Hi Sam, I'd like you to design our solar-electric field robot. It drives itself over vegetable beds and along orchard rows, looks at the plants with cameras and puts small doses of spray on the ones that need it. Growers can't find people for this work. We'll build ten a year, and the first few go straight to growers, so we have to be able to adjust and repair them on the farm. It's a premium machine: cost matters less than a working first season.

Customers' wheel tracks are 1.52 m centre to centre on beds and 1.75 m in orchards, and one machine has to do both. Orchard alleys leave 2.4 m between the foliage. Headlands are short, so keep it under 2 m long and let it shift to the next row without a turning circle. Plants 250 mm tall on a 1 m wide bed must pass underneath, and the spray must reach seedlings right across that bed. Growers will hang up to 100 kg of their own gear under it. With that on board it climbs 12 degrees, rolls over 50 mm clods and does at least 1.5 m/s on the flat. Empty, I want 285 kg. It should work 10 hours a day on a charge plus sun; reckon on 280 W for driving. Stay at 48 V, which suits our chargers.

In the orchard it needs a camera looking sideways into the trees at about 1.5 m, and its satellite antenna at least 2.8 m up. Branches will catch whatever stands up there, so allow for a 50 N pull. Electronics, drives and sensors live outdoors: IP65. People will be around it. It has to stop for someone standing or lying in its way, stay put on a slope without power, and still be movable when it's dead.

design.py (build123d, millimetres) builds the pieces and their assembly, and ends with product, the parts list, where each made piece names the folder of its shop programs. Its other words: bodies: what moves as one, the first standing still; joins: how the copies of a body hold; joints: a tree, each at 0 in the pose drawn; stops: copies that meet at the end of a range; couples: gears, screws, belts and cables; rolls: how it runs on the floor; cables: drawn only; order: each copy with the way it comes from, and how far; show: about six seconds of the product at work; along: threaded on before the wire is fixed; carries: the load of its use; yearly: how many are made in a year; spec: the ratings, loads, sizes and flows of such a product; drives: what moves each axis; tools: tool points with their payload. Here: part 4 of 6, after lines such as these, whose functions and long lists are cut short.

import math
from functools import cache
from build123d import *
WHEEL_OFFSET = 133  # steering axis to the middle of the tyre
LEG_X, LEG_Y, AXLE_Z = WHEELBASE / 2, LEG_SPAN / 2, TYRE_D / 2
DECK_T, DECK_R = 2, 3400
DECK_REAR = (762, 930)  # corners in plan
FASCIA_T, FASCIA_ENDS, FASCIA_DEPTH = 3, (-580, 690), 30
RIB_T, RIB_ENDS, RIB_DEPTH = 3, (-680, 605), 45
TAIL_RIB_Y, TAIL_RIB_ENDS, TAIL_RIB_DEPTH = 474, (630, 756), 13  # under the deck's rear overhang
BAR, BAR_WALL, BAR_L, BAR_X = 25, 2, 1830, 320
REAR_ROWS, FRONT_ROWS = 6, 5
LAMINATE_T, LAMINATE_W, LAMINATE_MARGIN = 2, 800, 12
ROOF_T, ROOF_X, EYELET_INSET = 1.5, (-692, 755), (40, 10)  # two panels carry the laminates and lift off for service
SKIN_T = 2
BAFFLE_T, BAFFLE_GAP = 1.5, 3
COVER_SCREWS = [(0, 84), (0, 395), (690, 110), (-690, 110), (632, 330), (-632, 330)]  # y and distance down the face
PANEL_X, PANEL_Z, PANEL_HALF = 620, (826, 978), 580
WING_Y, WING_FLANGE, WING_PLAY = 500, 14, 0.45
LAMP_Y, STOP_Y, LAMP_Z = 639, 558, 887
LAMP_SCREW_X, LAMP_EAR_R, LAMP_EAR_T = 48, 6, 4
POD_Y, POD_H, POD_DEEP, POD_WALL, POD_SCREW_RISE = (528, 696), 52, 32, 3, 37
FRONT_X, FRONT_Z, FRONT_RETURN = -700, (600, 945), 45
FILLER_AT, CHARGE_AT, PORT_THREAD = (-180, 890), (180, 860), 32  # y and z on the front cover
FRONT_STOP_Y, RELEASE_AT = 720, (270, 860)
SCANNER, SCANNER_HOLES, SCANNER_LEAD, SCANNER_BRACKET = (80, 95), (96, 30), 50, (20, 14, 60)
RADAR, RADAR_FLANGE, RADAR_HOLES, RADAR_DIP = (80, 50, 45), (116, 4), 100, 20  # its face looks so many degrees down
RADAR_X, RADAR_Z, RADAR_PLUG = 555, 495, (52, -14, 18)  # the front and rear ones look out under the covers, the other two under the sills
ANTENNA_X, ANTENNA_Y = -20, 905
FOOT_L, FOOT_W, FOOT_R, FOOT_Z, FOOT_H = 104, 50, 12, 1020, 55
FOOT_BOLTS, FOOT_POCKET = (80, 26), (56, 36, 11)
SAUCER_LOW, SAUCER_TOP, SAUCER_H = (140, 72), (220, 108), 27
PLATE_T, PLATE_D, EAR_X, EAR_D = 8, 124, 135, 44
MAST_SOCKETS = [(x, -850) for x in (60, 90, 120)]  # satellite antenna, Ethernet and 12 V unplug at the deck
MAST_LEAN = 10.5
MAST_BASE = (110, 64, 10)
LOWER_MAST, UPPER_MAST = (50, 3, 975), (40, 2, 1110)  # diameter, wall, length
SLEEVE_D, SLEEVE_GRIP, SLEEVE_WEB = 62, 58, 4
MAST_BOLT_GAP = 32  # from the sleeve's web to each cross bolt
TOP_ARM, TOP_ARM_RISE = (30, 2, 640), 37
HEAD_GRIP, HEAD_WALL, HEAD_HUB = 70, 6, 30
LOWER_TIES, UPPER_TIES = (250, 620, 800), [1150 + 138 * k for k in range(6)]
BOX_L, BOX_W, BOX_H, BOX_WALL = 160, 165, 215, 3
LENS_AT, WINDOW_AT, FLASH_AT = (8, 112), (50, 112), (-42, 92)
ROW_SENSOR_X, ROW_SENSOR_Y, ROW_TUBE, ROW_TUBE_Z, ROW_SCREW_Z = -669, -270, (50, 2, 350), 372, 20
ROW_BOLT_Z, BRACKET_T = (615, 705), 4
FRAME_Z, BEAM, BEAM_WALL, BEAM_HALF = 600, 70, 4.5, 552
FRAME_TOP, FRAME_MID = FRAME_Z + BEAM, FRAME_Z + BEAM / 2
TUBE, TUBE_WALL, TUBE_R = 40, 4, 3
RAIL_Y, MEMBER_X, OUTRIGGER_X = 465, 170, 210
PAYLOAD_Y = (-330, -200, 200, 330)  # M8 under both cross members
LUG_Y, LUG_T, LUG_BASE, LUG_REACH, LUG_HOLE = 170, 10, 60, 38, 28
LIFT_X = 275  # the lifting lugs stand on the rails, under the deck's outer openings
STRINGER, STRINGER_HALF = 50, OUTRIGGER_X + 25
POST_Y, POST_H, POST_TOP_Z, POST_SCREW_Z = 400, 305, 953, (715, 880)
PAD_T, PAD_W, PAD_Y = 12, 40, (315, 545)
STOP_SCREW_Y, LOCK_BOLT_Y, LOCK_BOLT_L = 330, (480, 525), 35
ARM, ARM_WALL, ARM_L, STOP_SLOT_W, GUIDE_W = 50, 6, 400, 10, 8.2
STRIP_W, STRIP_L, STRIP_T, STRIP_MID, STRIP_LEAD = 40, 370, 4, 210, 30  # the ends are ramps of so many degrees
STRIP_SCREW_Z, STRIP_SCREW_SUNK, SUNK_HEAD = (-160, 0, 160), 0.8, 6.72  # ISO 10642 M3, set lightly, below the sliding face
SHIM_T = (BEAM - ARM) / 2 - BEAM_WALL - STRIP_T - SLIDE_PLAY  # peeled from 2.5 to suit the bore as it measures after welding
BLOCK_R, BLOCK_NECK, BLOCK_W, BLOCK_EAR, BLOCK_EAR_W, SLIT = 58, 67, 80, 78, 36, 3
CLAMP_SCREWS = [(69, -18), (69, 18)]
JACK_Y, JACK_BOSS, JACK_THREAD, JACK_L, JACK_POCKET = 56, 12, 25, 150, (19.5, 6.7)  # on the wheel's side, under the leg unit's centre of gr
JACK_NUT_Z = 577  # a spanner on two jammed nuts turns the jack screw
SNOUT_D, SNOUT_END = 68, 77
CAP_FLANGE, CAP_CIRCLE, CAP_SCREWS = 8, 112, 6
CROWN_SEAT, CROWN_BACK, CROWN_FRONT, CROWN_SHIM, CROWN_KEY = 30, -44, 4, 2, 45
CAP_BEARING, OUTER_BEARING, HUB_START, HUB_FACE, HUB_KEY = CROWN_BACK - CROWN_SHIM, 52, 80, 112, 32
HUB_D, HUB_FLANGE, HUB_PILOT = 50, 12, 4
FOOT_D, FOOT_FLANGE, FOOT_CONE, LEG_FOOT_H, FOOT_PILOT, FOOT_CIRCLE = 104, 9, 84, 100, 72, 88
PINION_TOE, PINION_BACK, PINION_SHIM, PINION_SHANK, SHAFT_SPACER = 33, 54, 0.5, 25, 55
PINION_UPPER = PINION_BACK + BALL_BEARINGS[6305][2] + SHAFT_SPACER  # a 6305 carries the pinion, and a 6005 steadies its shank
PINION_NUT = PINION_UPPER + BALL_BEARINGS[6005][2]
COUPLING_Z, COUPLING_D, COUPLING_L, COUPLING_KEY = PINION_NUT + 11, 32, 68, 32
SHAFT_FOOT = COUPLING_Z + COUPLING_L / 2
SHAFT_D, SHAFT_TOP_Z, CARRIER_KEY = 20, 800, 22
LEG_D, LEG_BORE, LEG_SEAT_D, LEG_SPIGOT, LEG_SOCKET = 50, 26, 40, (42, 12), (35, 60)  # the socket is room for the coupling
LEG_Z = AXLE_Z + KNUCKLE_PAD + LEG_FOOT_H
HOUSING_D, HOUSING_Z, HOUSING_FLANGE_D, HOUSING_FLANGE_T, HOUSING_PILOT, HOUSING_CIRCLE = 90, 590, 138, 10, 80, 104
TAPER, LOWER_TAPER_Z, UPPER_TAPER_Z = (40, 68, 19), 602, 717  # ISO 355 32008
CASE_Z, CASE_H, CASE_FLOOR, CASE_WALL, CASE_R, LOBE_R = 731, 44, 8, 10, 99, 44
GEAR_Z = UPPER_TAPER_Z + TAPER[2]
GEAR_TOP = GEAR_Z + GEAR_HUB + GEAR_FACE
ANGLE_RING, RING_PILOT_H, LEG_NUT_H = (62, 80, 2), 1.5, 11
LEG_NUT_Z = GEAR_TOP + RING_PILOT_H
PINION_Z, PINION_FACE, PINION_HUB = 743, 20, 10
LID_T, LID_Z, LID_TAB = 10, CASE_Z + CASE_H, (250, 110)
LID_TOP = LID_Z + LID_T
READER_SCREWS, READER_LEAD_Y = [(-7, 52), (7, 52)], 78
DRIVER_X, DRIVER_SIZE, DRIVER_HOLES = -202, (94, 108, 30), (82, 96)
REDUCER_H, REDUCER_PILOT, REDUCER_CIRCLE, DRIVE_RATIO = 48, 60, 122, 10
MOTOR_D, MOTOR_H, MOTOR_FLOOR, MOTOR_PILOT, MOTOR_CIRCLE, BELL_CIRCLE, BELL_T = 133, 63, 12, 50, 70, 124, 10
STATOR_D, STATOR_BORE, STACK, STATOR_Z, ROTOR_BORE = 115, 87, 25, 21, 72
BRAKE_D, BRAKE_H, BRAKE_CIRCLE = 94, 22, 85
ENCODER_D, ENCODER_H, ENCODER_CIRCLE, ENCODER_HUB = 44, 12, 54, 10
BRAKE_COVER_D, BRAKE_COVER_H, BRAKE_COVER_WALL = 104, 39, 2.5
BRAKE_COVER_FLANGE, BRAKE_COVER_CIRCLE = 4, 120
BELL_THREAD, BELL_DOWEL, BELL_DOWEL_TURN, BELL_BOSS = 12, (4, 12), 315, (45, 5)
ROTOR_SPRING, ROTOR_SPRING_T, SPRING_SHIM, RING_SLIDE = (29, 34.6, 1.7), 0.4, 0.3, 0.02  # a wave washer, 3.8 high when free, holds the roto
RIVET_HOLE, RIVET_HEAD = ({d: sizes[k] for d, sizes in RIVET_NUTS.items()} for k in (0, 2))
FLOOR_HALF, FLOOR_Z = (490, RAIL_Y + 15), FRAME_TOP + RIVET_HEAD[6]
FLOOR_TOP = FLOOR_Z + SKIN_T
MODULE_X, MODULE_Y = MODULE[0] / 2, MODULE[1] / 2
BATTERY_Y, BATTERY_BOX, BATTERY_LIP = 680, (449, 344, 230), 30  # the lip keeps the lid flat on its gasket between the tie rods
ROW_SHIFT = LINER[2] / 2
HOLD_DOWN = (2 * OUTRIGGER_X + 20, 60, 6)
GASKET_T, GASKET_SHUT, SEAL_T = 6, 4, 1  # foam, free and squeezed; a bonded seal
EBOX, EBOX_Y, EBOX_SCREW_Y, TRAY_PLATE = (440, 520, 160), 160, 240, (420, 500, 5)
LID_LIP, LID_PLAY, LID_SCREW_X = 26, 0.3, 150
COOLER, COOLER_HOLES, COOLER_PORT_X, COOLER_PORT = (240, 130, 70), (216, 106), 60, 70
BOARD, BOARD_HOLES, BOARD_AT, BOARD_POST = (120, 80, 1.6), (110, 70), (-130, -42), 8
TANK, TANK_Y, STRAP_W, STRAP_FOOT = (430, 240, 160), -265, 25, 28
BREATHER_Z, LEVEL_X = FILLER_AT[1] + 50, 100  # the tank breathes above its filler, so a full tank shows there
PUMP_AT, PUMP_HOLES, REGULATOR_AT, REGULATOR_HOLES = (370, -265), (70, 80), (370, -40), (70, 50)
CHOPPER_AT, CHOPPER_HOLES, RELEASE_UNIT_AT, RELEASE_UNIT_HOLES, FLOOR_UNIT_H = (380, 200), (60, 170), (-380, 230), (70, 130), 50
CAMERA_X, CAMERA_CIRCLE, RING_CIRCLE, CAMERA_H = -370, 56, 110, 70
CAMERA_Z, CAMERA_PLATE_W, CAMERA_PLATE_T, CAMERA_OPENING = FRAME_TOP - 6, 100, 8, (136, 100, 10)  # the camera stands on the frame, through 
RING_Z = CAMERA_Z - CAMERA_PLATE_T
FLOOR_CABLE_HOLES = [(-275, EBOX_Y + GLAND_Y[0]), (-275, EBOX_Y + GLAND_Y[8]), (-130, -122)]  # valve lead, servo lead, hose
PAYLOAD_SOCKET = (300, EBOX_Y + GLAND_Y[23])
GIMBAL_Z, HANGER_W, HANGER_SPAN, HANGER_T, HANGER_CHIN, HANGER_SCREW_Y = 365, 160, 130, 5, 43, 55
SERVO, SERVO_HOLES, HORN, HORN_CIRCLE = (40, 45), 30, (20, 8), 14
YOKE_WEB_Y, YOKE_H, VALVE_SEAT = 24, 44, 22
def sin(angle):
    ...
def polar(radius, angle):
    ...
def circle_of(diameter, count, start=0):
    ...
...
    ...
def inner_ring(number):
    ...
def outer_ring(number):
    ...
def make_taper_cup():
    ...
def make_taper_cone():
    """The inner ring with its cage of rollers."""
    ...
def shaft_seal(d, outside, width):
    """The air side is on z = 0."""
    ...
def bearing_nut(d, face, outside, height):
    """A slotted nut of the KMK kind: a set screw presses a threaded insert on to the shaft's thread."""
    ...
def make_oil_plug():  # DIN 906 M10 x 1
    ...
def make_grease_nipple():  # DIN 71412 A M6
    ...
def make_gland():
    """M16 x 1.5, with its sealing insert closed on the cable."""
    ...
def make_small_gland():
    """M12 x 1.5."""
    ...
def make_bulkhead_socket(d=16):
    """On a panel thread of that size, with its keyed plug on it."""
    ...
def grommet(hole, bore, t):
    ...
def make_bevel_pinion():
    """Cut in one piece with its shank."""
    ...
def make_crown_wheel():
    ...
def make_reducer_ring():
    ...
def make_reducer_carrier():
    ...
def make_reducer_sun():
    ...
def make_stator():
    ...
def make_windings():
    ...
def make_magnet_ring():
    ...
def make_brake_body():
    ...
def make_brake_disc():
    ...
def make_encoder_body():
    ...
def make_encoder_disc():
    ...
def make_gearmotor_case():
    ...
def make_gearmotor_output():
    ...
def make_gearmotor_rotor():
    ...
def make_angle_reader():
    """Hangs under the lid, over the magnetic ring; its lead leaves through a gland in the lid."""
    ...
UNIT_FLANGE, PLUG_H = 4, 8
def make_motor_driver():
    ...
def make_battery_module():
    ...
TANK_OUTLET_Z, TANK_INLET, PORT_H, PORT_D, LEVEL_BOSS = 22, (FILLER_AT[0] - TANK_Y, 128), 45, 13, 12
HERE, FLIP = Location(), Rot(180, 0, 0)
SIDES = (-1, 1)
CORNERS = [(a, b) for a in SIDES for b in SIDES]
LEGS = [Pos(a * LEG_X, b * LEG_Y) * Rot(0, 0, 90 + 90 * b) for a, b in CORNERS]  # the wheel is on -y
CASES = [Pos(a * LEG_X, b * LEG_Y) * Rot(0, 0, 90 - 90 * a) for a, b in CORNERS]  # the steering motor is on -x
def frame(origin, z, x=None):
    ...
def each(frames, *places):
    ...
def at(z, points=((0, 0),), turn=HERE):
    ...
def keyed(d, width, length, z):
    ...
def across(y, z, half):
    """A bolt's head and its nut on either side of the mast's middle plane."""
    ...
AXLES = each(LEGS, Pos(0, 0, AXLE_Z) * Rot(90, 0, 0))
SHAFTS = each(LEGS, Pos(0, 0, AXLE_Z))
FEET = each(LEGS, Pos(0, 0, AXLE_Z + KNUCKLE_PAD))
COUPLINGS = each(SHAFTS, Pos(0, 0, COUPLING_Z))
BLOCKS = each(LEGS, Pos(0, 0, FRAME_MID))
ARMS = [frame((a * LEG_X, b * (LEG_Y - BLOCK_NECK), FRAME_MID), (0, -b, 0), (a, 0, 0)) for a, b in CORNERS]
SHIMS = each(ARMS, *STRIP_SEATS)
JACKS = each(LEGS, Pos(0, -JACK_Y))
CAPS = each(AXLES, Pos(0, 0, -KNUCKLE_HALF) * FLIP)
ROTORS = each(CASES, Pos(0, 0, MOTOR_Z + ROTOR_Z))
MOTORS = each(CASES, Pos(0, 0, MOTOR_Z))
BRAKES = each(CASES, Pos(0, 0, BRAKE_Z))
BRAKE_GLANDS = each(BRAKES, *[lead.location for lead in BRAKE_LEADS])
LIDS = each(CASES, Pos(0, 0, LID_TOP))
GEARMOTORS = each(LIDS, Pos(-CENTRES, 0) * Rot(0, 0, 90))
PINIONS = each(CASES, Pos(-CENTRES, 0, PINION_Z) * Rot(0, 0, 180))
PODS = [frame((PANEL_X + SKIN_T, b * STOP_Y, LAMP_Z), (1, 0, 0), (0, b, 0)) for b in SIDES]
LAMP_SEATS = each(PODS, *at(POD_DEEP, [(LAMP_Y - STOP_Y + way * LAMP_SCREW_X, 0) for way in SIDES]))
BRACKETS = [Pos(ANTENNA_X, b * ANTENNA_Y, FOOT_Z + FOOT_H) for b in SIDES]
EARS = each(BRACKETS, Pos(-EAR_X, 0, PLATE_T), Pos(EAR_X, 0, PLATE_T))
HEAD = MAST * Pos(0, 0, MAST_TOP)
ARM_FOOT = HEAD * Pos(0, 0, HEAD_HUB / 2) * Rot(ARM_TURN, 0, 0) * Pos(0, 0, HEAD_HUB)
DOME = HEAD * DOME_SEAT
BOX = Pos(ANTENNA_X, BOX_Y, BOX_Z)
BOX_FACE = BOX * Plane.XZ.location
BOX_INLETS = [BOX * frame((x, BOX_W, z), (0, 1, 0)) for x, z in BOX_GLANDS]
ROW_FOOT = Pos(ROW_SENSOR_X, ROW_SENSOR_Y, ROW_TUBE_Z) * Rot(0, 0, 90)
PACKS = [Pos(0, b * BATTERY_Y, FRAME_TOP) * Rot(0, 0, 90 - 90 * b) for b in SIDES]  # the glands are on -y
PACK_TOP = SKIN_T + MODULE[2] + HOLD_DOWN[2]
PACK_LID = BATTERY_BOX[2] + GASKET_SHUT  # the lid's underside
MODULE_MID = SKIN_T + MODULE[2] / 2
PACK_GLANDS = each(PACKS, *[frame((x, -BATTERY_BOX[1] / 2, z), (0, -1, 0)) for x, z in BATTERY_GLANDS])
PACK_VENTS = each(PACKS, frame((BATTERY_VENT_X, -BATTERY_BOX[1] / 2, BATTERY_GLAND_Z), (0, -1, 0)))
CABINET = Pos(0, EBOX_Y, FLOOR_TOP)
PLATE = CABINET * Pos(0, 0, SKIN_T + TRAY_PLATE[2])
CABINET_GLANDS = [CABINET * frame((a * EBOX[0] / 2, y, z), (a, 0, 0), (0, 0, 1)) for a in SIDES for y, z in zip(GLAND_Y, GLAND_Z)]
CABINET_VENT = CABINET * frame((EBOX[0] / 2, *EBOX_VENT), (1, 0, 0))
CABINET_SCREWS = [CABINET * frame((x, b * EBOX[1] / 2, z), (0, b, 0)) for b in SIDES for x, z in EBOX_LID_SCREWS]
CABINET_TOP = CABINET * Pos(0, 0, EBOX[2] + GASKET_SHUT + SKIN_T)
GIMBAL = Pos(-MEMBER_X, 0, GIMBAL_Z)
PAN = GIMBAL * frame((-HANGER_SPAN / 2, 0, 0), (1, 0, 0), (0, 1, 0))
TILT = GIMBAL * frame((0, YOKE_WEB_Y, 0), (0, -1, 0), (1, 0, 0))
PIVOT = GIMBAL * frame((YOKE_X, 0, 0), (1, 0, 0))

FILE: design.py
SIDE_SEATS = [frame((p.position.X, -b * p.position.Y, p.position.Z), (n.X, -b * n.Y, 0)) for b in SIDES for p in [on_side(*screw) for screw in SIDE_SCREWS] for n in [p.z_axis.direction]]
SIDE_FRAME_SEATS, SIDE_SHEET_SEATS = SIDE_SEATS[0:3] + SIDE_SEATS[6:9], SIDE_SEATS[3:6] + SIDE_SEATS[9:12]
RIB_SEATS = [frame((a * LEG_X, b * STAY_Y, z), (0, -b, 0)) for a, b in CORNERS for z in POST_SCREW_Z]
DECK_SEATS = [frame((a * LEG_X, b * DECK_RIB_Y, POST_TOP_Z), (0, b, 0)) for a, b in CORNERS]
LOCK_SEATS = [frame((a * LEG_X, b * y, FRAME_MID), (a, 0, 0)) for a, b in CORNERS for y in LOCK_BOLT_Y]
HANGER_SEATS = each([GIMBAL], *at(HANGER_H, [(0, b * HANGER_SCREW_Y) for b in SIDES], FLIP))
FILLER, CHARGE = (frame((FRONT_X, *place), (-1, 0, 0)) for place in (FILLER_AT, CHARGE_AT))
ROW_SEATS = [frame((ROW_SENSOR_X, ROW_SENSOR_Y + ROW_TUBE[0] / 2 + BRACKET_T, z), (0, 1, 0)) for z in ROW_BOLT_Z]
SCANNER_SEATS, FRONT_BUTTONS, [RELEASE] = ([frame((FRONT_X, y, z), (-1, 0, 0)) for y, z in places] for places in (SCANNER_SCREWS, FRONT_STOPS, [RELEASE_AT]))
END_RADARS = [frame((a * RADAR_X, 0, RADAR_Z), (a, 0, 0), (0, a, 0)) for a in SIDES]
SIDE_RADARS = [frame((0, b * (RAIL_Y + BEAM / 2 + RIVET_HEAD[5]), FRAME_MID), (0, b, 0), (-b, 0, 0)) for b in SIDES]
PAYLOAD_OUTLET = Pos(*PAYLOAD_SOCKET, FLOOR_Z) * FLIP
DECK_SOCKETS = [on_deck(*hole) for hole in MAST_SOCKETS]
RIB_SOCKETS = [frame((ROOF_SOCKET[0], b * (DECK_RIB_Y + RIB_T / 2) - RIB_T / 2, ROOF_SOCKET[1]), (0, -1, 0), (1, 0, 0)) for b in SIDES]
POD_SEATS = [frame((PANEL_X, b * y, z), (1, 0, 0)) for b in SIDES for y, z in POD_SCREWS]
HATCH_SEATS = [frame((PANEL_X, y, z), (1, 0, 0)) for y, z in HATCH_SCREWS]
FRONT_SEATS = [frame((FRONT_X, y, z), (-1, 0, 0)) for y, z in FRONT_SCREWS]
COVER_SEATS = [on_cover(*screw) for screw in COVER_SCREWS]
ISOLATOR = frame((PANEL_X + SKIN_T, 0, HATCH_MID), (1, 0, 0), (0, 1, 0))
BOX_PLATE_BOLTS = [across(*p, LOWER_MAST[0] / 2 + RIB_T) for p in [tuple(q)[:2] for q in (*BOX_LUGS, *[on_mast(0, along) for along in BOX_BOLTS])]]
SLEEVE_BOLTS = [across(*tuple(on_mast(0, SLEEVE_MID + way * MAST_BOLT_GAP))[:2], SLEEVE_D / 2 + RIB_T) for way in SIDES]
LUG_BOLT = across(BOX_EYE.X, BOX_EYE.Y, SLEEVE_D / 2 + 2 * RIB_T)
EYE_BOLTS = across(MAST_EYE.X, MAST_EYE.Y, SLEEVE_D / 2 + 2 * RIB_T)
HEAD_BOLTS = [[seat * frame((a * reach, 0, 0), (a, 0, 0)) for a in (1, -1)] for seat, reach in ((HEAD * Pos(0, 0, -HEAD_GRIP / 2), UPPER_MAST[0] / 2 + 0.2 + HEAD_WALL), (ARM_FOOT * Pos(0, 0, HEAD_GRIP / 2), TOP_ARM[0] / 2 + HEAD_WALL - 0.8))]


def behind(seats, depth):
    return each(seats, Pos(0, 0, -depth) * FLIP)


def beside_mast(half, place):
    """Two plates, one on each side of the mast."""
    return [Plane.YZ.offset(ANTENNA_X + x).location * place for x in (-half - RIB_T, half)]


AT = {
    # Frame
    "Cross beam": [frame((a * LEG_X, 0, FRAME_MID), (0, -a, 0), (a, 0, 0)) for a in SIDES],
    "Lock pad": [frame((a * (LEG_X + BEAM / 2), b * PAD_Y[0], FRAME_MID), (0, b, 0), (a, 0, 0)) for a, b in CORNERS],
    "Rail": [frame((0, b * RAIL_Y, FRAME_MID), (b, 0, 0), (0, b, 0)) for b in SIDES],
    "Cross member": [frame((a * MEMBER_X, 0, FRAME_TOP - TUBE / 2), (0, 1, 0), (-1, 0, 0)) for a in SIDES],
    "Outrigger": [frame((a * OUTRIGGER_X, b * sum(OUTRIGGER_Y) / 2, FRAME_TOP - TUBE / 2), (0, b, 0), (-b, 0, 0)) for a, b in CORNERS],
    "Stringer": [frame((0, b * ANTENNA_Y, FRAME_TOP - STRINGER / 2), (b, 0, 0), (0, b, 0)) for b in SIDES],
    "Side post": [Pos(ANTENNA_X, b * ANTENNA_Y, FRAME_TOP) * Rot(0, 0, 90 * b) for b in SIDES],
    "Post cap": [Pos(ANTENNA_X, b * ANTENNA_Y, FOOT_Z) for b in SIDES],
    "Deck post": [Pos(a * LEG_X, b * POST_Y, FRAME_TOP) * Rot(0, 0, 90 * b) for a, b in CORNERS],
    "Tow lug": [frame((a * (LEG_X + BEAM / 2), b * LUG_Y, FRAME_MID), (0, -a, 0), (a, 0, 0)) for a, b in CORNERS],
    "Lifting lug": [frame((a * LIFT_X, b * (RAIL_Y + BEAM / 2), FRAME_MID), (b, 0, 0), (0, b, 0)) for a, b in CORNERS],
    "Row bracket": [frame((-LEG_X - BEAM / 2, ROW_SENSOR_Y + b * (ROW_TUBE[0] + BRACKET_T) / 2, FRAME_MID), (0, 1, 0), (-1, 0, 0)) for b in SIDES],
    "Scanner bracket": [Pos(FRONT_X + SKIN_T, b * SCANNER_HOLES[0] / 2, FRAME_MID) * Rot(90 - 90 * b, 0, 0) for b in SIDES],
    "Scanner clinch nut": behind(SCANNER_SEATS, SKIN_T + BRACKET_T),
    "Camera plate": [Pos(0, 0, CAMERA_Z)],
    "Radar bracket": END_RADARS,
    "Radar clinch nut": behind(each(END_RADARS, *at(0, RADAR_SCREWS)), BRACKET_T),
    "Track stop screw": [frame((a * (LEG_X + BEAM / 2 + PAD_T), b * STOP_SCREW_Y, FRAME_MID), (a, 0, 0)) for a, b in CORNERS],
    "Track lock bolt": each(LOCK_SEATS, Pos(0, 0, ARM / 2 + LOCK_BOLT_L)),
    "Track jam nut": each(LOCK_SEATS, Pos(0, 0, BEAM / 2 + PAD_T)),
    "Rail rivet nut": at(FRAME_TOP, FLOOR_SCREWS),
    "Beam rivet nut": at(FRAME_TOP, TONGUE_SCREWS),
    "Radar rivet nut": each(SIDE_RADARS, *at(-RIVET_HEAD[5], RADAR_SCREWS)),
    "Member rivet nut": at(FRAME_TOP, [(a * MEMBER_X, y) for a in SIDES for y in MEMBER_SCREW_Y]) + HANGER_SEATS,
    "Payload rivet nut": at(FRAME_TOP - TUBE, [(a * MEMBER_X, y) for a in SIDES for y in PAYLOAD_Y], FLIP),
    "Side rivet nut": each(SIDE_FRAME_SEATS, Pos(0, 0, -SKIN_T - RIVET_HEAD[5])),
    "Rib rivet nut": each(RIB_SEATS, Pos(0, 0, -RIVET_HEAD[6])),
    "Deck rivet nut": each(DECK_SEATS, Pos(0, 0, -RIVET_HEAD[8])),
    # Arms
    "Arm": ARMS,
    "Slide shim": SHIMS,
    "Slide strip": each(SHIMS, Pos(0, 0, SHIM_T)),
    "Strip screw": each(SHIMS, *at(SHIM_T + STRIP_T - STRIP_SCREW_SUNK, STRIP_SCREWS)),
    "Clamp block": BLOCKS,
    "Clamp screw": each(BLOCKS, *[frame((x, -BLOCK_EAR_W / 2, z), (0, -1, 0)) for x, z in CLAMP_SCREWS]),
    "Guide screw": each(BLOCKS, frame((1 - BLOCK_R, 0, 0), (-1, 0, 0))),
    "Jack screw": each(JACKS, Pos(0, 0, CASE_Z - JACK_POCKET[1])),
    "Jack nut": each(JACKS, Pos(0, 0, JACK_NUT_Z + 5), Pos(0, 0, JACK_NUT_Z)),
    # Steering cases
    "Bearing housing": each(CASES, Pos(0, 0, HOUSING_Z)),
    "Leg seal": each(CASES, Pos(0, 0, HOUSING_Z + 1)),

    "Lower cup": each(CASES, Pos(0, 0, LOWER_TAPER_Z + TAPER[2]) * FLIP),
    "Upper cup": each(CASES, Pos(0, 0, UPPER_TAPER_Z)),
    "Gear case": each(CASES, Pos(0, 0, CASE_Z)),
    "Housing screw": each(CASES, *at(CASE_Z + CASE_FLOOR - 2, circle_of(HOUSING_CIRCLE, 6))),
    "Lid dowel": each(CASES, *at(LID_Z - 10, LID_DOWELS)),
    "Grease nipple": each(CASES, Pos(0, 0, CASE_Z) * frame(NIPPLE_AT, (*polar(1, WALL_LEAN), 0))),
    "Case lid": each(CASES, Pos(0, 0, LID_Z)),
    "Lid screw": each(LIDS, *at(0, LID_SCREWS)),
    "Gearmotor case": GEARMOTORS,
    "Gearmotor rotor": GEARMOTORS,
    "Gearmotor output": each(PINIONS, Pos(0, 0, LID_TOP - PINION_Z)),
    "Gearmotor screw": each(CASES, *at(LID_Z, GEARMOTOR_SCREWS, FLIP)),
    "Steering pinion": PINIONS,
    "Pinion key": each(PINIONS, keyed(14, 5, 20, 2)),
    "Pinion set screw": each(PINIONS, frame((0, 13, PINION_FACE + PINION_HUB / 2), (0, 1, 0))),
    "Angle reader": each(CASES, Pos(0, 0, LID_Z)),
    "Reader screw": each(CASES, *at(LID_Z - 8, READER_SCREWS, FLIP)),
    "Reader gland": each(LIDS, Pos(0, READER_LEAD_Y)),
    "Motor driver": each(LIDS, Pos(DRIVER_X, 0)),
    "Driver screw": each(LIDS, *at(UNIT_FLANGE, DRIVER_SCREWS)),
    # Drive motors
    "Reducer ring": LIDS,
    "Reducer sun": LIDS,
    "Reducer carrier": each(LEGS, Pos(0, 0, LID_TOP)),
    "Reducer screw": each(LIDS, *at(8, circle_of(REDUCER_CIRCLE, 4, 45))),
    "Motor housing": MOTORS,
    "Motor screw": each(MOTORS, *at(MOTOR_FLOOR - 6, circle_of(MOTOR_CIRCLE, 4, 45))),
    "Stator": each(MOTORS, Pos(0, 0, STATOR_Z)),
    "Windings": each(MOTORS, Pos(0, 0, STATOR_Z)),
    "Motor gland": each(MOTORS, MOTOR_LEAD.location),
    "Rotor shaft": ROTORS,
    "Magnet ring": each(ROTORS, Pos(0, 0, MAGNET_Z)),
    "Lower rotor bearing inner": ROTORS,
    "Lower rotor bearing outer": ROTORS,
    "Upper rotor bearing inner": each(ROTORS, Pos(0, 0, ROTOR_SPAN)),
    "Upper rotor bearing outer": each(ROTORS, Pos(0, 0, ROTOR_SPAN)),
    "Sun key": each(ROTORS, keyed(14, 5, 12, -18)),
    "Brake key": each(ROTORS, keyed(14, 5, 12, BRAKE_KEY_Z)),
    "Rotor spring": each(ROTORS, Pos(0, 0, BRAKE_SEAT)),
    "Spring shim": each(ROTORS, Pos(0, 0, BRAKE_SEAT + ROTOR_SPRING[2])),
    "Bell dowel": each(MOTORS, Pos(*BELL_PIN, MOTOR_H - BELL_DOWEL[1] / 2)),
    "End bell": each(MOTORS, Pos(0, 0, MOTOR_H)),
    "Brake body": BRAKES,
    "Brake disc": BRAKES,
    "Brake screw": each(BRAKES, *at(BRAKE_H, circle_of(BRAKE_CIRCLE, 3))),
    "Encoder body": each(BRAKES, Pos(0, 0, BRAKE_H)),
    "Encoder disc": each(BRAKES, Pos(0, 0, BRAKE_H)),
    "Encoder screw": each(BRAKES, *at(BRAKE_H + 2, circle_of(ENCODER_CIRCLE, 2, 90))),
    "Disc washer": each(ROTORS, Pos(0, 0, ENCODER_SEAT + ENCODER_HUB)),
    "Disc screw": each(ROTORS, Pos(0, 0, ENCODER_SEAT + ENCODER_HUB + 1)),
    "Brake cover": BRAKES,
    "Brake gland": BRAKE_GLANDS,
    "Brake gland nut": behind(BRAKE_GLANDS, BRAKE_COVER_WALL),
    "Bell screw": each(BRAKES, *at(0, BELL_SCREWS)),
    "Brake cover washer": each(BRAKES, *at(BRAKE_COVER_FLANGE, BRAKE_COVER_SCREWS)),
    "Brake cover screw": each(BRAKES, *at(BRAKE_COVER_FLANGE + 1, BRAKE_COVER_SCREWS)),
    # Legs
    "Leg": each(LEGS, Pos(0, 0, LEG_Z)),
    "Lower cone": each(LEGS, Pos(0, 0, LOWER_TAPER_Z + TAPER[2]) * FLIP),
    "Upper cone": each(LEGS, Pos(0, 0, UPPER_TAPER_Z)),
    "Gear key": each(LEGS, keyed(LEG_SEAT_D, 8, 20, GEAR_Z + 0.2)),
    "Steering gear": each(LEGS, Pos(0, 0, GEAR_Z)),
    "Leg nut": each(LEGS, Pos(0, 0, LEG_NUT_Z)),
    "Angle ring": each(LEGS, Pos(0, 0, GEAR_TOP)),
    "Leg foot": FEET,
    "Foot screw": each(FEET, *at(FOOT_FLANGE, circle_of(FOOT_CIRCLE, 4, 45))),
    "Foot dowel": each(FEET, Pos(*FOOT_DOWEL, -10)),
    "Drive shaft": SHAFTS,
    "Lower shaft bearing inner": each(SHAFTS, Pos(0, 0, PINION_BACK)),
    "Lower shaft bearing outer": each(SHAFTS, Pos(0, 0, PINION_BACK)),
    "Shaft spacer": each(SHAFTS, Pos(0, 0, PINION_UPPER - SHAFT_SPACER)),
    "Upper shaft bearing inner": each(SHAFTS, Pos(0, 0, PINION_UPPER)),
    "Upper shaft bearing outer": each(SHAFTS, Pos(0, 0, PINION_UPPER)),
    "Bevel pinion": SHAFTS,
    "Pinion shim": each(SHAFTS, Pos(0, 0, PINION_BACK - PINION_SHIM)),
    "Pinion nut": each(SHAFTS, Pos(0, 0, PINION_NUT)),
    "Bevel key": each(SHAFTS, keyed(SHAFT_D, 6, COUPLING_KEY, COUPLING_Z + 0.5)),
    "Shaft key": each(SHAFTS, keyed(SHAFT_D, 6, COUPLING_KEY, SHAFT_FOOT + 1.5)),
    "Shaft coupling": COUPLINGS,
    "Coupling set screw": each(COUPLINGS, COUPLING_SCREW.location),
    "Carrier key": each(LEGS, *[Rot(0, 0, turn) * keyed(SHAFT_D, 6, CARRIER_KEY, SHAFT_TOP_Z - CARRIER_KEY - 1.5) for turn in (0, 180)]),
    # Knuckles and wheels
    "Knuckle": AXLES,
    "Knuckle cap": CAPS,
    "Cap screw": each(CAPS, *at(CAP_FLANGE, circle_of(CAP_CIRCLE, CAP_SCREWS, 30))),
    "Oil plug": each(AXLES, *[plug.location for plug in OIL_PLUGS]),
    "Axle seal": each(AXLES, Pos(0, 0, SNOUT_END - 1) * FLIP),
    "Axle": AXLES,
    "Crown wheel": each(AXLES, FLIP),
    "Crown key": each(AXLES, keyed(CROWN_SEAT, 8, CROWN_KEY, CROWN_BACK + 2)),
    "Crown shim": each(AXLES, Pos(0, 0, CAP_BEARING)),
    "Cap bearing inner": each(AXLES, Pos(0, 0, CAP_BEARING - 14)),
    "Cap bearing outer": each(AXLES, Pos(0, 0, CAP_BEARING - 14)),
    "Hub bearing inner": each(AXLES, Pos(0, 0, OUTER_BEARING)),
    "Hub bearing outer": each(AXLES, Pos(0, 0, OUTER_BEARING)),
    "Seal sleeve": each(AXLES, Pos(0, 0, OUTER_BEARING + 15)),
    "Hub key": each(AXLES, keyed(25, 8, HUB_KEY, HUB_START + 0.5)),
    "Hub": each(AXLES, Pos(0, 0, HUB_FACE)),
    "Wheel stud": each(AXLES, *at(HUB_FACE - HUB_FLANGE, STUDS, FLIP)),
    "Hub washer": each(AXLES, Pos(0, 0, AXLE_END)),
    "Hub nut": each(AXLES, Pos(0, 0, AXLE_END + 6)),
    "Rim": each(AXLES, Pos(0, 0, WHEEL_OFFSET) * Rot(0, 0, 45)),
    "Tyre": each(AXLES, Pos(0, 0, WHEEL_OFFSET)),
    "Wheel nut": each(AXLES, *at(HUB_FACE + 4, STUDS)),
    # Floor, batteries and electronics
    "Floor": [Pos(0, 0, FLOOR_TOP)],
    "Floor screw": at(FLOOR_TOP, FLOOR_SCREWS + TONGUE_SCREWS),
    "Floor grommet": at(FLOOR_TOP, FLOOR_CABLE_HOLES),
    "Payload socket": [PAYLOAD_OUTLET],
    "Payload socket nut": behind([PAYLOAD_OUTLET], SKIN_T),
    "Battery box": PACKS,
    "Battery box end": each(PACKS, *[frame((a * BATTERY_BOX[0] / 2, 0, 0), (a, 0, 0), (0, a, 0)) for a in SIDES]),
    "Battery module": each(PACKS, *[Pos(a * MODULE_X, b * MODULE_Y + ROW_SHIFT, SKIN_T) * Rot(0, 0, 90 - 90 * b) for a, b in CORNERS]),
    "Battery liner": each(PACKS, Pos(0, SKIN_T + ROW_SHIFT - BATTERY_BOX[1] / 2, MODULE_MID) * Rot(90, 0, 0)),
    "Module stop": each(PACKS, *[frame((a * ((BATTERY_BOX[0] - BAR) / 2 - SKIN_T), b * MODULE_Y + ROW_SHIFT, MODULE_MID), (0, 1, 0), (0, 0, 1)) for a, b in CORNERS]),
    "Hold down": each(PACKS, Pos(0, 0, PACK_TOP - HOLD_DOWN[2])),
    "Battery monitor": each(PACKS, Pos(0, 0, PACK_TOP)),
    "Monitor screw": each(PACKS, *at(PACK_TOP + 3, [(way * BMS_HOLES[0] / 2, 0) for way in SIDES])),
    "Rod sleeve": each(PACKS, *at(-TUBE, TIE_RODS)),
    "Tie rod": each(PACKS, *at(TIE_ROD - TUBE - 14, TIE_RODS)),
    "Rod washer": each(PACKS, *at(-TUBE, TIE_RODS, FLIP)),
    "Lower rod nut": each(PACKS, *at(-TUBE - 2, TIE_RODS, FLIP)),
    "Lower rod seal": each(PACKS, *at(SKIN_T, TIE_RODS)),
    "Battery box nut": each(PACKS, *at(SKIN_T + SEAL_T, TIE_RODS)),
    "Hold down nut": each(PACKS, *at(PACK_TOP, TIE_RODS)),
    "Lid seat nut": each(PACKS, *at(PACK_LID - 6.8, TIE_RODS)),
    "Battery gasket": each(PACKS, Pos(0, 0, PACK_LID)),
    "Battery lid": each(PACKS, Pos(0, 0, PACK_LID + SKIN_T) * FLIP),
    "Upper rod seal": each(PACKS, *at(PACK_LID + SKIN_T, TIE_RODS)),
    "Battery lid nut": each(PACKS, *at(PACK_LID + SKIN_T + SEAL_T, TIE_RODS)),
    "Battery gland": PACK_GLANDS,
    "Battery gland nut": behind(PACK_GLANDS, SKIN_T),
    "Battery vent": PACK_VENTS,
    "Battery vent nut": behind(PACK_VENTS, SKIN_T),
    "Electronics box": [CABINET],
    "Electronics box end": [CABINET * frame((0, b * EBOX[1] / 2, 0), (0, b, 0), (-b, 0, 0)) for b in SIDES],
    "Mounting plate": [CABINET * Pos(0, 0, SKIN_T)],
    "Box seal": each([PLATE], *at(0, EBOX_SCREWS)),
    "Box screw": each([PLATE], *at(SEAL_T, EBOX_SCREWS)),
    **{name: [PLATE * Pos(place)] for name, (place, _, _) in UNITS.items()},
    "Unit screw": each([PLATE], *at(UNIT_FLANGE, UNIT_SCREWS)),
    "Board post": each([PLATE], *at(0, BOARD_SCREWS)),
    "Valve board": [PLATE * Pos(*BOARD_AT, BOARD_POST)],
    "Board screw": each([PLATE], *at(BOARD_POST + BOARD[2], BOARD_SCREWS)),
    "Box gland": CABINET_GLANDS,
    "Box gland nut": behind(CABINET_GLANDS, SKIN_T),
    "Box vent": [CABINET_VENT],
    "Box vent nut": behind([CABINET_VENT], SKIN_T),
    "Box clinch nut": behind(CABINET_SCREWS, SKIN_T),
    "Lid gasket": [CABINET * Pos(0, 0, EBOX[2] + GASKET_SHUT)],
    "Electronics lid": [CABINET_TOP * FLIP],
    "Box lid screw": each(CABINET_SCREWS, Pos(0, 0, SKIN_T + LID_PLAY)),
    "Cooler": [CABINET_TOP],
    "Cooler screw": each([CABINET_TOP], *at(-SKIN_T, corners_of(*COOLER_HOLES), FLIP)),
    # Applicator
    "Tank": [Pos(0, TANK_Y, FLOOR_TOP)],
    "Level sensor": [Pos(LEVEL_X, TANK_Y, FLOOR_TOP + TANK[2] + LEVEL_BOSS)],
    "Tank strap": [Pos(a * MEMBER_X, TANK_Y, FLOOR_TOP) for a in SIDES],
    "Strap screw": at(FLOOR_TOP + SKIN_T, [(a * MEMBER_X, y) for a in SIDES for y in MEMBER_SCREW_Y[2:]]),
    "Pump": [Pos(*PUMP_AT, FLOOR_TOP)],
    "Regulator": [Pos(*REGULATOR_AT, FLOOR_TOP)],
    "Chopper": [Pos(*CHOPPER_AT, FLOOR_TOP)],
    "Release unit": [Pos(*RELEASE_UNIT_AT, FLOOR_TOP)],
    "Pump screw": at(FLOOR_TOP + 5, PUMP_SCREWS),
    "Floor unit screw": at(FLOOR_TOP + 5, FLOOR_UNIT_SCREWS),
    "Floor clinch nut": at(FLOOR_Z, PUMP_SCREWS + FLOOR_UNIT_SCREWS, FLIP),
    "Crop camera": [Pos(CAMERA_X, 0, CAMERA_Z)],
    "Camera screw": at(RING_Z, CAMERA_SCREWS, FLIP),
    "Ring light": [Pos(CAMERA_X, 0, RING_Z)],
    "Ring light screw": at(CAMERA_Z, RING_SCREWS),
    "Front cheek": [GIMBAL],
    "Rear cheek": [GIMBAL],
    "Hanger screw": each(HANGER_SEATS, Pos(0, 0, 2 * HANGER_T)),
    "Pan servo case": [PAN],
    "Pan servo horn": [PAN],
    "Pan servo screw": each([PAN], *at(HANGER_T, corners_of(SERVO_HOLES, SERVO_HOLES))),
    "Pan yoke": [GIMBAL],
    "Yoke screw": each([PAN], *at(HORN[1] + SKIN_T, circle_of(HORN_CIRCLE, 4, 45))),
    "Pivot bush": [PIVOT * Pos(0, 0, HORN[1])],
    "Pivot screw": [PIVOT * Pos(0, 0, 10)],
    "Pivot nut": behind([PIVOT], SKIN_T),
    "Tilt servo case": [TILT],
    "Tilt servo horn": [TILT],
    "Tilt servo screw": each([TILT], *at(SKIN_T, corners_of(SERVO_HOLES, SERVO_HOLES))),
    "Valve holder": [GIMBAL],
    "Holder screw": each([TILT], *at(HORN[1] + SKIN_T, circle_of(HORN_CIRCLE, 4, 45))),
    "Valve seal": [GIMBAL * Pos(0, 0, -VALVE_SEAT), *behind([GIMBAL], VALVE_SEAT + SKIN_T)],
    "Spray valve": [GIMBAL * Pos(0, 0, SEAL_T - VALVE_SEAT)],
    "Nozzle": behind([GIMBAL], VALVE_SEAT + SKIN_T + SEAL_T),
    # Rear end
    "Rear rib": [Pos(0, b * (STAY_Y - RIB_T / 2)) for b in SIDES],
    "Rib screw": each(RIB_SEATS, Pos(0, 0, RIB_T)),
    "Rear baffle": [HERE],
    "Baffle clinch nut": behind(COVER_SEATS, SKIN_T + BAFFLE_GAP + BAFFLE_T),
    "Cover spacer": behind(COVER_SEATS, SKIN_T),
    "Rear cover": [HERE],
    "Cover screw": COVER_SEATS,
    "Lamp panel": [Pos(PANEL_X, 0)],
    "Panel clinch nut": behind(HATCH_SEATS + POD_SEATS, SKIN_T),
    "Hatch": [Pos(PANEL_X, 0)],
    "Hatch screw": each(HATCH_SEATS, Pos(0, 0, SKIN_T)),
    "Isolator": [ISOLATOR],
    "Isolator nut": behind([ISOLATOR], SKIN_T),
    "Left wing": [HERE],
    "Right wing": [HERE],
    "Wing clinch nut": behind(SIDE_SEATS[5::6], 2 * SKIN_T + WING_PLAY),
    "Wing grommet": each(PODS, Pos(LAMP_Y - STOP_Y, 0)),
    "Lamp pod": PODS,
    "Pod screw": each(POD_SEATS, Pos(0, 0, SKIN_T + 4)),
    "Lamp": each(PODS, Pos(LAMP_Y - STOP_Y, 0, POD_DEEP)),
    "Lamp screw": each(LAMP_SEATS, Pos(0, 0, LAMP_EAR_T)),
    "Lamp nut": behind(LAMP_SEATS, POD_WALL),
    "Stop button": each(PODS, Pos(0, 0, POD_DEEP)),
    "Stop button nut": behind(PODS, POD_WALL - POD_DEEP),
    # Front end, sides and deck
    "Front stay": [Pos(-LEG_X, b * STAY_Y, sum(POST_SCREW_Z) / 2) * Rot(90 + 90 * b, 0, 0) for b in SIDES],
    "Stay clinch nut": behind(FRONT_SEATS, SKIN_T + RIB_T),
    "Front cover": [HERE],
    "Front screw": FRONT_SEATS,
    "Front clinch nut": behind(SIDE_SEATS[3:5] + SIDE_SEATS[9:11], 2 * SKIN_T),
    "Row sensor tube": [ROW_FOOT],
    "Row sensor": [ROW_FOOT],
    "Row sensor screw": [ROW_FOOT * frame((ROW_TUBE[0] / 2, 0, ROW_SCREW_Z), (1, 0, 0))],
    "Row tube sleeve": behind(ROW_SEATS, BRACKET_T),
    "Row tube bolt": ROW_SEATS,
    "Row tube washer": behind(ROW_SEATS, 2 * BRACKET_T + ROW_TUBE[0]),
    "Row tube nut": behind(ROW_SEATS, 2 * BRACKET_T + ROW_TUBE[0] + 1.6),
    "Filler": [FILLER],
    "Charge socket": [CHARGE],
    "Port nut": behind([FILLER, CHARGE], SKIN_T),
    "Scanner": [frame((FRONT_X, 0, FRAME_MID), (-1, 0, 0), (0, -1, 0))],
    "Scanner screw": each(SCANNER_SEATS, Pos(0, 0, 5)),
    "Radar": END_RADARS + SIDE_RADARS,
    "Radar screw": each(END_RADARS + SIDE_RADARS, *at(RADAR_FLANGE[1], RADAR_SCREWS)),
    "Front stop button": FRONT_BUTTONS,
    "Release switch": [RELEASE],
    "Front button nut": behind([*FRONT_BUTTONS, RELEASE], SKIN_T),
    "Left side panel": [HERE],
    "Right side panel": [HERE],
    "Side frame screw": SIDE_FRAME_SEATS,
    "Side screw": SIDE_SHEET_SEATS,
    "Deck": [HERE],
    "Deck rib": [Pos(0, b * (DECK_RIB_Y + RIB_T / 2)) for b in SIDES],
    "Tail rib": [Pos(0, b * TAIL_RIB_Y) for b in SIDES],
    "Deck bar": [on_deck(a * BAR_X, below=DECK_T + BAR / 2) * Rot(90, 0, 0) for a in SIDES],
    "Deck fascia": [Pos(0, b * (DECK_REAR[1] - FASCIA_T + DECK_REAR[0] * sin(DECK_FLARE))) * Rot(0, 0, -b * DECK_FLARE) for b in SIDES],
    "Deck screw": each(DECK_SEATS, Pos(0, 0, RIB_T)),
    "Deck grommet": [on_deck(*hole) for hole in AERIAL_HOLES],
    "Antenna socket": DECK_SOCKETS[:1],
    "Mast socket": DECK_SOCKETS[1:2],
    "Mast supply socket": DECK_SOCKETS[2:],
    "Supply socket nut": behind(DECK_SOCKETS[2:], DECK_T),
    "Roof socket": RIB_SOCKETS,
    "Socket nut": behind(DECK_SOCKETS[:2], DECK_T) + behind(RIB_SOCKETS, RIB_T),
    "Deck clinch nut": behind(ROOF_SEATS, DECK_T),
    "Roof panel": ROOFS,
    **{f"{end} {layer}": each(ROOFS, LAMINATE_SEATS[rows]) for end, rows in (("Rear", REAR_ROWS), ("Front", FRONT_ROWS)) for layer in ("laminate", "cells")},
    "Roof screw": each(ROOF_SEATS, Pos(0, 0, ROOF_T + LAMINATE_T)),
    # Antennas and mast
    "Antenna foot": each(BRACKETS, Pos(0, 0, -FOOT_H)),
    "Antenna saucer": each(BRACKETS, Pos(0, 0, -SAUCER_H)),
    "Antenna plate": BRACKETS,
    "Bracket screw": each(BRACKETS[1:], *at(PLATE_T, corners_of(*FOOT_BOLTS))),
    "Mast screw": each(BRACKETS[:1], *at(PLATE_T + MAST_BASE[2], corners_of(*FOOT_BOLTS))),
    "Data aerial": [EARS[0], EARS[3]],
    "Correction aerial": [EARS[1]],
    "Stop aerial": [EARS[2]],
    "Aerial nut": behind(EARS, PLATE_T),
    "Mast base": [BRACKETS[0] * Pos(0, 0, PLATE_T)],
    "Lower mast": [MAST],
    "Mast sleeve": [MAST * Pos(0, 0, SLEEVE_MID) * Rot(0, 0, turn) for turn in (0, 180)],
    "Upper mast": [MAST * Pos(0, 0, SLEEVE_MID + SLEEVE_WEB / 2)],
    "Stay plate": beside_mast(SLEEVE_D / 2, Pos(on_mast(0, SLEEVE_MID)) * Rot(0, 0, -MAST_LEAN)),
    "Mast stay": beside_mast(SLEEVE_D / 2 + RIB_T, Pos(BOX_EYE)),
    "Box plate": beside_mast(LOWER_MAST[0] / 2, Pos(BOX_LUGS[0])),
    "Mast crush sleeve": behind([head for head, _ in BOX_PLATE_BOLTS[2:]], RIB_T),
    "Box plate bolt": [head for head, _ in BOX_PLATE_BOLTS],
    "Sleeve bolt": [head for head, _ in SLEEVE_BOLTS],
    "Lug bolt": [LUG_BOLT[0]],
    "Stay bolt": list(EYE_BOLTS),
    "Stay nut": behind(EYE_BOLTS, 2 * RIB_T),
    "Head bolt": [HEAD_BOLTS[0][0]],
    "Top arm bolt": [HEAD_BOLTS[1][0]],
    "Mast nut": [nut_seat for _, nut_seat in (*BOX_PLATE_BOLTS, *SLEEVE_BOLTS, LUG_BOLT, *HEAD_BOLTS)],
    "Mast head": [HEAD],
    "Top arm": [ARM_FOOT],
    "Arm plug": [ARM_FOOT * Pos(0, 0, TOP_ARM[2])],
    "Head insert": [DOME],
    "Satellite antenna": [DOME],
    "Lower mast tie": [MAST * Pos(0, 0, along) for along in LOWER_TIES],
    "Upper mast tie": [MAST * Pos(0, 0, along) for along in UPPER_TIES],
    "Sensor box": [BOX],
    "Box insert": each([BOX_FACE], *at(-RIB_T, BOX_LID_SCREWS)),
    "Sensor gland": BOX_INLETS,
    "Sensor gland nut": behind(BOX_INLETS, BOX_WALL),
    "Sensor face": [BOX],
    "Face screw": each([BOX_FACE], *at(0, BOX_LID_SCREWS)),
    "Tree camera": [BOX_FACE * Pos(*LENS_AT, -RIB_T)],
    "Range finder": [BOX_FACE * Pos(*WINDOW_AT, -RIB_T)],
    "Flash": [BOX_FACE * Pos(*FLASH_AT, -RIB_T)],
    "Sensor screw": each([BOX_FACE], *at(0, BOX_UNIT_SCREWS)),
}

if __name__ == "__main__":
    assembly = Compound(children=[
        *[place * make_cross_beam() for place in AT["Cross beam"]],  # Cross beam
        *[place * make_lock_pad() for place in AT["Lock pad"]],  # Lock pad
        *[place * make_rail() for place in AT["Rail"]],  # Rail
        *[place * make_cross_member() for place in AT["Cross member"]],  # Cross member
        *[place * make_outrigger() for place in AT["Outrigger"]],  # Outrigger
        *[place * make_stringer() for place in AT["Stringer"]],  # Stringer
        *[place * make_side_post() for place in AT["Side post"]],  # Side post
        *[place * make_post_cap() for place in AT["Post cap"]],  # Post cap
        *[place * make_deck_post() for place in AT["Deck post"]],  # Deck post
        *[place * make_tow_lug() for place in AT["Tow lug"]],  # Tow lug
        *[place * make_tow_lug() for place in AT["Lifting lug"]],  # Lifting lug
        *[place * make_row_bracket() for place in AT["Row bracket"]],  # Row bracket
        *[place * make_scanner_bracket() for place in AT["Scanner bracket"]],  # Scanner bracket
        *[place * make_clinch_nut() for place in AT["Scanner clinch nut"]],  # Scanner clinch nut

        *[place * make_camera_plate() for place in AT["Camera plate"]],  # Camera plate
        *[place * make_radar_bracket() for place in AT["Radar bracket"]],  # Radar bracket
        *[place * make_clinch_nut() for place in AT["Radar clinch nut"]],  # Radar clinch nut
        *[place * screw("ISO4762", 8, 30) for place in AT["Track stop screw"]],  # Track stop screw
        *[place * screw("ISO4017", 12, LOCK_BOLT_L) for place in AT["Track lock bolt"]],  # Track lock bolt
        *[place * nut(12, 18, 6) for place in AT["Track jam nut"]],  # Track jam nut
        *[place * rivet_nut(6) for place in AT["Rail rivet nut"]],  # Rail rivet nut
        *[place * rivet_nut(6) for place in AT["Beam rivet nut"]],  # Beam rivet nut
        *[place * rivet_nut(5) for place in AT["Radar rivet nut"]],  # Radar rivet nut
        *[place * rivet_nut(6) for place in AT["Member rivet nut"]],  # Member rivet nut
        *[place * rivet_nut(8) for place in AT["Payload rivet nut"]],  # Payload rivet nut
        *[place * rivet_nut(5) for place in AT["Side rivet nut"]],  # Side rivet nut
        *[place * rivet_nut(6) for place in AT["Rib rivet nut"]],  # Rib rivet nut
        *[place * rivet_nut(8) for place in AT["Deck rivet nut"]],  # Deck rivet nut
        *[place * make_arm() for place in AT["Arm"]],  # Arm
        *[place * make_slide_shim() for place in AT["Slide shim"]],  # Slide shim
        *[place * make_slide_strip() for place in AT["Slide strip"]],  # Slide strip
        *[place * make_strip_screw() for place in AT["Strip screw"]],  # Strip screw
        *[place * make_clamp_block() for place in AT["Clamp block"]],  # Clamp block
        *[place * screw("ISO4762", 8, 35) for place in AT["Clamp screw"]],  # Clamp screw
        *[place * screw("ISO4762", 8, 16) for place in AT["Guide screw"]],  # Guide screw
        *[place * screw("ISO4017", 10, JACK_L) for place in AT["Jack screw"]],  # Jack screw
        *[place * nut(10, 16, 5) for place in AT["Jack nut"]],  # Jack nut
        *[place * make_bearing_housing() for place in AT["Bearing housing"]],  # Bearing housing
        *[place * shaft_seal(50, 72, 8) for place in AT["Leg seal"]],  # Leg seal
        *[place * make_taper_cup() for place in AT["Lower cup"]],  # Lower cup
        *[place * make_taper_cup() for place in AT["Upper cup"]],  # Upper cup
        *[place * make_gear_case() for place in AT["Gear case"]],  # Gear case
        *[place * screw("ISO4762", 6, 16) for place in AT["Housing screw"]],  # Housing screw
        *[place * pin(5, 16) for place in AT["Lid dowel"]],  # Lid dowel
        *[place * make_grease_nipple() for place in AT["Grease nipple"]],  # Grease nipple
        *[place * make_case_lid() for place in AT["Case lid"]],  # Case lid
        *[place * screw("ISO4762", 5, 20) for place in AT["Lid screw"]],  # Lid screw
        *[place * make_gearmotor_case() for place in AT["Gearmotor case"]],  # Gearmotor case
        *[place * make_gearmotor_rotor() for place in AT["Gearmotor rotor"]],  # Gearmotor rotor
        *[place * make_gearmotor_output() for place in AT["Gearmotor output"]],  # Gearmotor output
        *[place * screw("ISO4762", 5, 20) for place in AT["Gearmotor screw"]],  # Gearmotor screw
        *[place * make_steering_pinion() for place in AT["Steering pinion"]],  # Steering pinion
        *[place * key(5, 20) for place in AT["Pinion key"]],  # Pinion key
        *[place * make_set_screw() for place in AT["Pinion set screw"]],  # Pinion set screw
        *[place * make_angle_reader() for place in AT["Angle reader"]],  # Angle reader
        *[place * screw("ISO4762", 3, 16) for place in AT["Reader screw"]],  # Reader screw
        *[place * make_small_gland() for place in AT["Reader gland"]],  # Reader gland
        *[place * make_motor_driver() for place in AT["Motor driver"]],  # Motor driver
        *[place * screw("ISO4762", 4, 12) for place in AT["Driver screw"]],  # Driver screw
        *[place * make_reducer_ring() for place in AT["Reducer ring"]],  # Reducer ring
        *[place * make_reducer_sun() for place in AT["Reducer sun"]],  # Reducer sun
        *[place * make_reducer_carrier() for place in AT["Reducer carrier"]],  # Reducer carrier
        *[place * screw("ISO4762", 6, 16) for place in AT["Reducer screw"]],  # Reducer screw
        *[place * make_motor_housing() for place in AT["Motor housing"]],  # Motor housing
        *[place * screw("ISO4762", 5, 16) for place in AT["Motor screw"]],  # Motor screw
        *[place * make_stator() for place in AT["Stator"]],  # Stator
        *[place * make_windings() for place in AT["Windings"]],  # Windings
        *[place * make_gland() for place in AT["Motor gland"]],  # Motor gland
        *[place * make_rotor_shaft() for place in AT["Rotor shaft"]],  # Rotor shaft
        *[place * make_magnet_ring() for place in AT["Magnet ring"]],  # Magnet ring
        *[place * inner_ring(6003) for place in AT["Lower rotor bearing inner"]],  # Lower rotor bearing inner
        *[place * outer_ring(6003) for place in AT["Lower rotor bearing outer"]],  # Lower rotor bearing outer
        *[place * inner_ring(6003) for place in AT["Upper rotor bearing inner"]],  # Upper rotor bearing inner
        *[place * outer_ring(6003) for place in AT["Upper rotor bearing outer"]],  # Upper rotor bearing outer
        *[place * key(5, 12) for place in AT["Sun key"]],  # Sun key
        *[place * key(5, 12) for place in AT["Brake key"]],  # Brake key
        *[place * make_rotor_spring() for place in AT["Rotor spring"]],  # Rotor spring
        *[place * washer(28, 34.9, SPRING_SHIM) for place in AT["Spring shim"]],  # Spring shim
        *[place * pin(*BELL_DOWEL) for place in AT["Bell dowel"]],  # Bell dowel
        *[place * make_end_bell() for place in AT["End bell"]],  # End bell
        *[place * make_brake_body() for place in AT["Brake body"]],  # Brake body
        *[place * make_brake_disc() for place in AT["Brake disc"]],  # Brake disc
        *[place * screw("ISO4762", 4, 30) for place in AT["Brake screw"]],  # Brake screw
        *[place * make_encoder_body() for place in AT["Encoder body"]],  # Encoder body
        *[place * make_encoder_disc() for place in AT["Encoder disc"]],  # Encoder disc
        *[place * screw("ISO4762", 3, 8) for place in AT["Encoder screw"]],  # Encoder screw
        *[place * washer(4.3, 12, 1) for place in AT["Disc washer"]],  # Disc washer
        *[place * screw("ISO7380", 4, 8) for place in AT["Disc screw"]],  # Disc screw
        *[place * make_brake_cover() for place in AT["Brake cover"]],  # Brake cover
        *[place * make_small_gland() for place in AT["Brake gland"]],  # Brake gland
        *[place * nut(12, 15, 2.8) for place in AT["Brake gland nut"]],  # Brake gland nut
        *[place * screw("ISO4762", 4, 20) for place in AT["Bell screw"]],  # Bell screw
        *[place * washer(4.3, 12, 1) for place in AT["Brake cover washer"]],  # Brake cover washer
        *[place * screw("ISO4762", 4, 12) for place in AT["Brake cover screw"]],  # Brake cover screw
        *[place * make_leg() for place in AT["Leg"]],  # Leg
        *[place * make_taper_cone() for place in AT["Lower cone"]],  # Lower cone
        *[place * make_taper_cone() for place in AT["Upper cone"]],  # Upper cone
        *[place * key(8, 20) for place in AT["Gear key"]],  # Gear key
        *[place * make_steering_gear() for place in AT["Steering gear"]],  # Steering gear
        *[place * bearing_nut(LEG_SEAT_D, 50, 58, LEG_NUT_H) for place in AT["Leg nut"]],  # Leg nut
        *[place * washer(*ANGLE_RING) for place in AT["Angle ring"]],  # Angle ring
        *[place * make_leg_foot() for place in AT["Leg foot"]],  # Leg foot
        *[place * screw("ISO4762", 8, 20) for place in AT["Foot screw"]],  # Foot screw
        *[place * pin(6, 16) for place in AT["Foot dowel"]],  # Foot dowel
        *[place * make_drive_shaft() for place in AT["Drive shaft"]],  # Drive shaft
        *[place * inner_ring(6305) for place in AT["Lower shaft bearing inner"]],  # Lower shaft bearing inner
        *[place * outer_ring(6305) for place in AT["Lower shaft bearing outer"]],  # Lower shaft bearing outer
        *[place * make_shaft_spacer() for place in AT["Shaft spacer"]],  # Shaft spacer
        *[place * inner_ring(6005) for place in AT["Upper shaft bearing inner"]],  # Upper shaft bearing inner
        *[place * outer_ring(6005) for place in AT["Upper shaft bearing outer"]],  # Upper shaft bearing outer
        *[place * make_bevel_pinion() for place in AT["Bevel pinion"]],  # Bevel pinion
        *[place * washer(PINION_SHANK + 0.1, 35, PINION_SHIM) for place in AT["Pinion shim"]],  # Pinion shim
        *[place * bearing_nut(PINION_SHANK, 32, 38, 9) for place in AT["Pinion nut"]],  # Pinion nut
        *[place * key(6, COUPLING_KEY) for place in AT["Bevel key"]],  # Bevel key
        *[place * key(6, COUPLING_KEY) for place in AT["Shaft key"]],  # Shaft key
        *[place * make_shaft_coupling() for place in AT["Shaft coupling"]],  # Shaft coupling
        *[place * make_set_screw() for place in AT["Coupling set screw"]],  # Coupling set screw
        *[place * key(6, CARRIER_KEY) for place in AT["Carrier key"]],  # Carrier key
        *[place * make_knuckle() for place in AT["Knuckle"]],  # Knuckle
        *[place * make_knuckle_cap() for place in AT["Knuckle cap"]],  # Knuckle cap
        *[place * screw("ISO4762", 5, 16) for place in AT["Cap screw"]],  # Cap screw
        *[place * make_oil_plug() for place in AT["Oil plug"]],  # Oil plug
        *[place * shaft_seal(30, 47, 7) for place in AT["Axle seal"]],  # Axle seal
        *[place * make_axle() for place in AT["Axle"]],  # Axle
        *[place * make_crown_wheel() for place in AT["Crown wheel"]],  # Crown wheel
        *[place * key(8, CROWN_KEY) for place in AT["Crown key"]],  # Crown key
        *[place * washer(20.1, 38, CROWN_SHIM) for place in AT["Crown shim"]],  # Crown shim
        *[place * inner_ring(6204) for place in AT["Cap bearing inner"]],  # Cap bearing inner
        *[place * outer_ring(6204) for place in AT["Cap bearing outer"]],  # Cap bearing outer
        *[place * inner_ring(6205) for place in AT["Hub bearing inner"]],  # Hub bearing inner
        *[place * outer_ring(6205) for place in AT["Hub bearing outer"]],  # Hub bearing outer
        *[place * make_seal_sleeve() for place in AT["Seal sleeve"]],  # Seal sleeve
        *[place * key(8, HUB_KEY) for place in AT["Hub key"]],  # Hub key
        *[place * make_hub() for place in AT["Hub"]],  # Hub
        *[place * screw("ISO4017", 10, 30) for place in AT["Wheel stud"]],  # Wheel stud
        *[place * washer(17, 40, 6) for place in AT["Hub washer"]],  # Hub washer
        *[place * lock_nut(16) for place in AT["Hub nut"]],  # Hub nut
        *[place * make_rim() for place in AT["Rim"]],  # Rim
        *[place * make_tyre() for place in AT["Tyre"]],  # Tyre
        *[place * nut(10, 15, 10, flange=21.8) for place in AT["Wheel nut"]],  # Wheel nut
        *[place * make_floor() for place in AT["Floor"]],  # Floor
        *[place * screw("ISO7380", 6, 20) for place in AT["Floor screw"]],  # Floor screw
        *[place * grommet(16, 12, SKIN_T) for place in AT["Floor grommet"]],  # Floor grommet
        *[place * make_bulkhead_socket() for place in AT["Payload socket"]],  # Payload socket
        *[place * nut(16, 19, 2.8) for place in AT["Payload socket nut"]],  # Payload socket nut
        *[place * make_battery_box() for place in AT["Battery box"]],  # Battery box
        *[place * make_battery_box_end() for place in AT["Battery box end"]],  # Battery box end
        *[place * make_battery_module() for place in AT["Battery module"]],  # Battery module
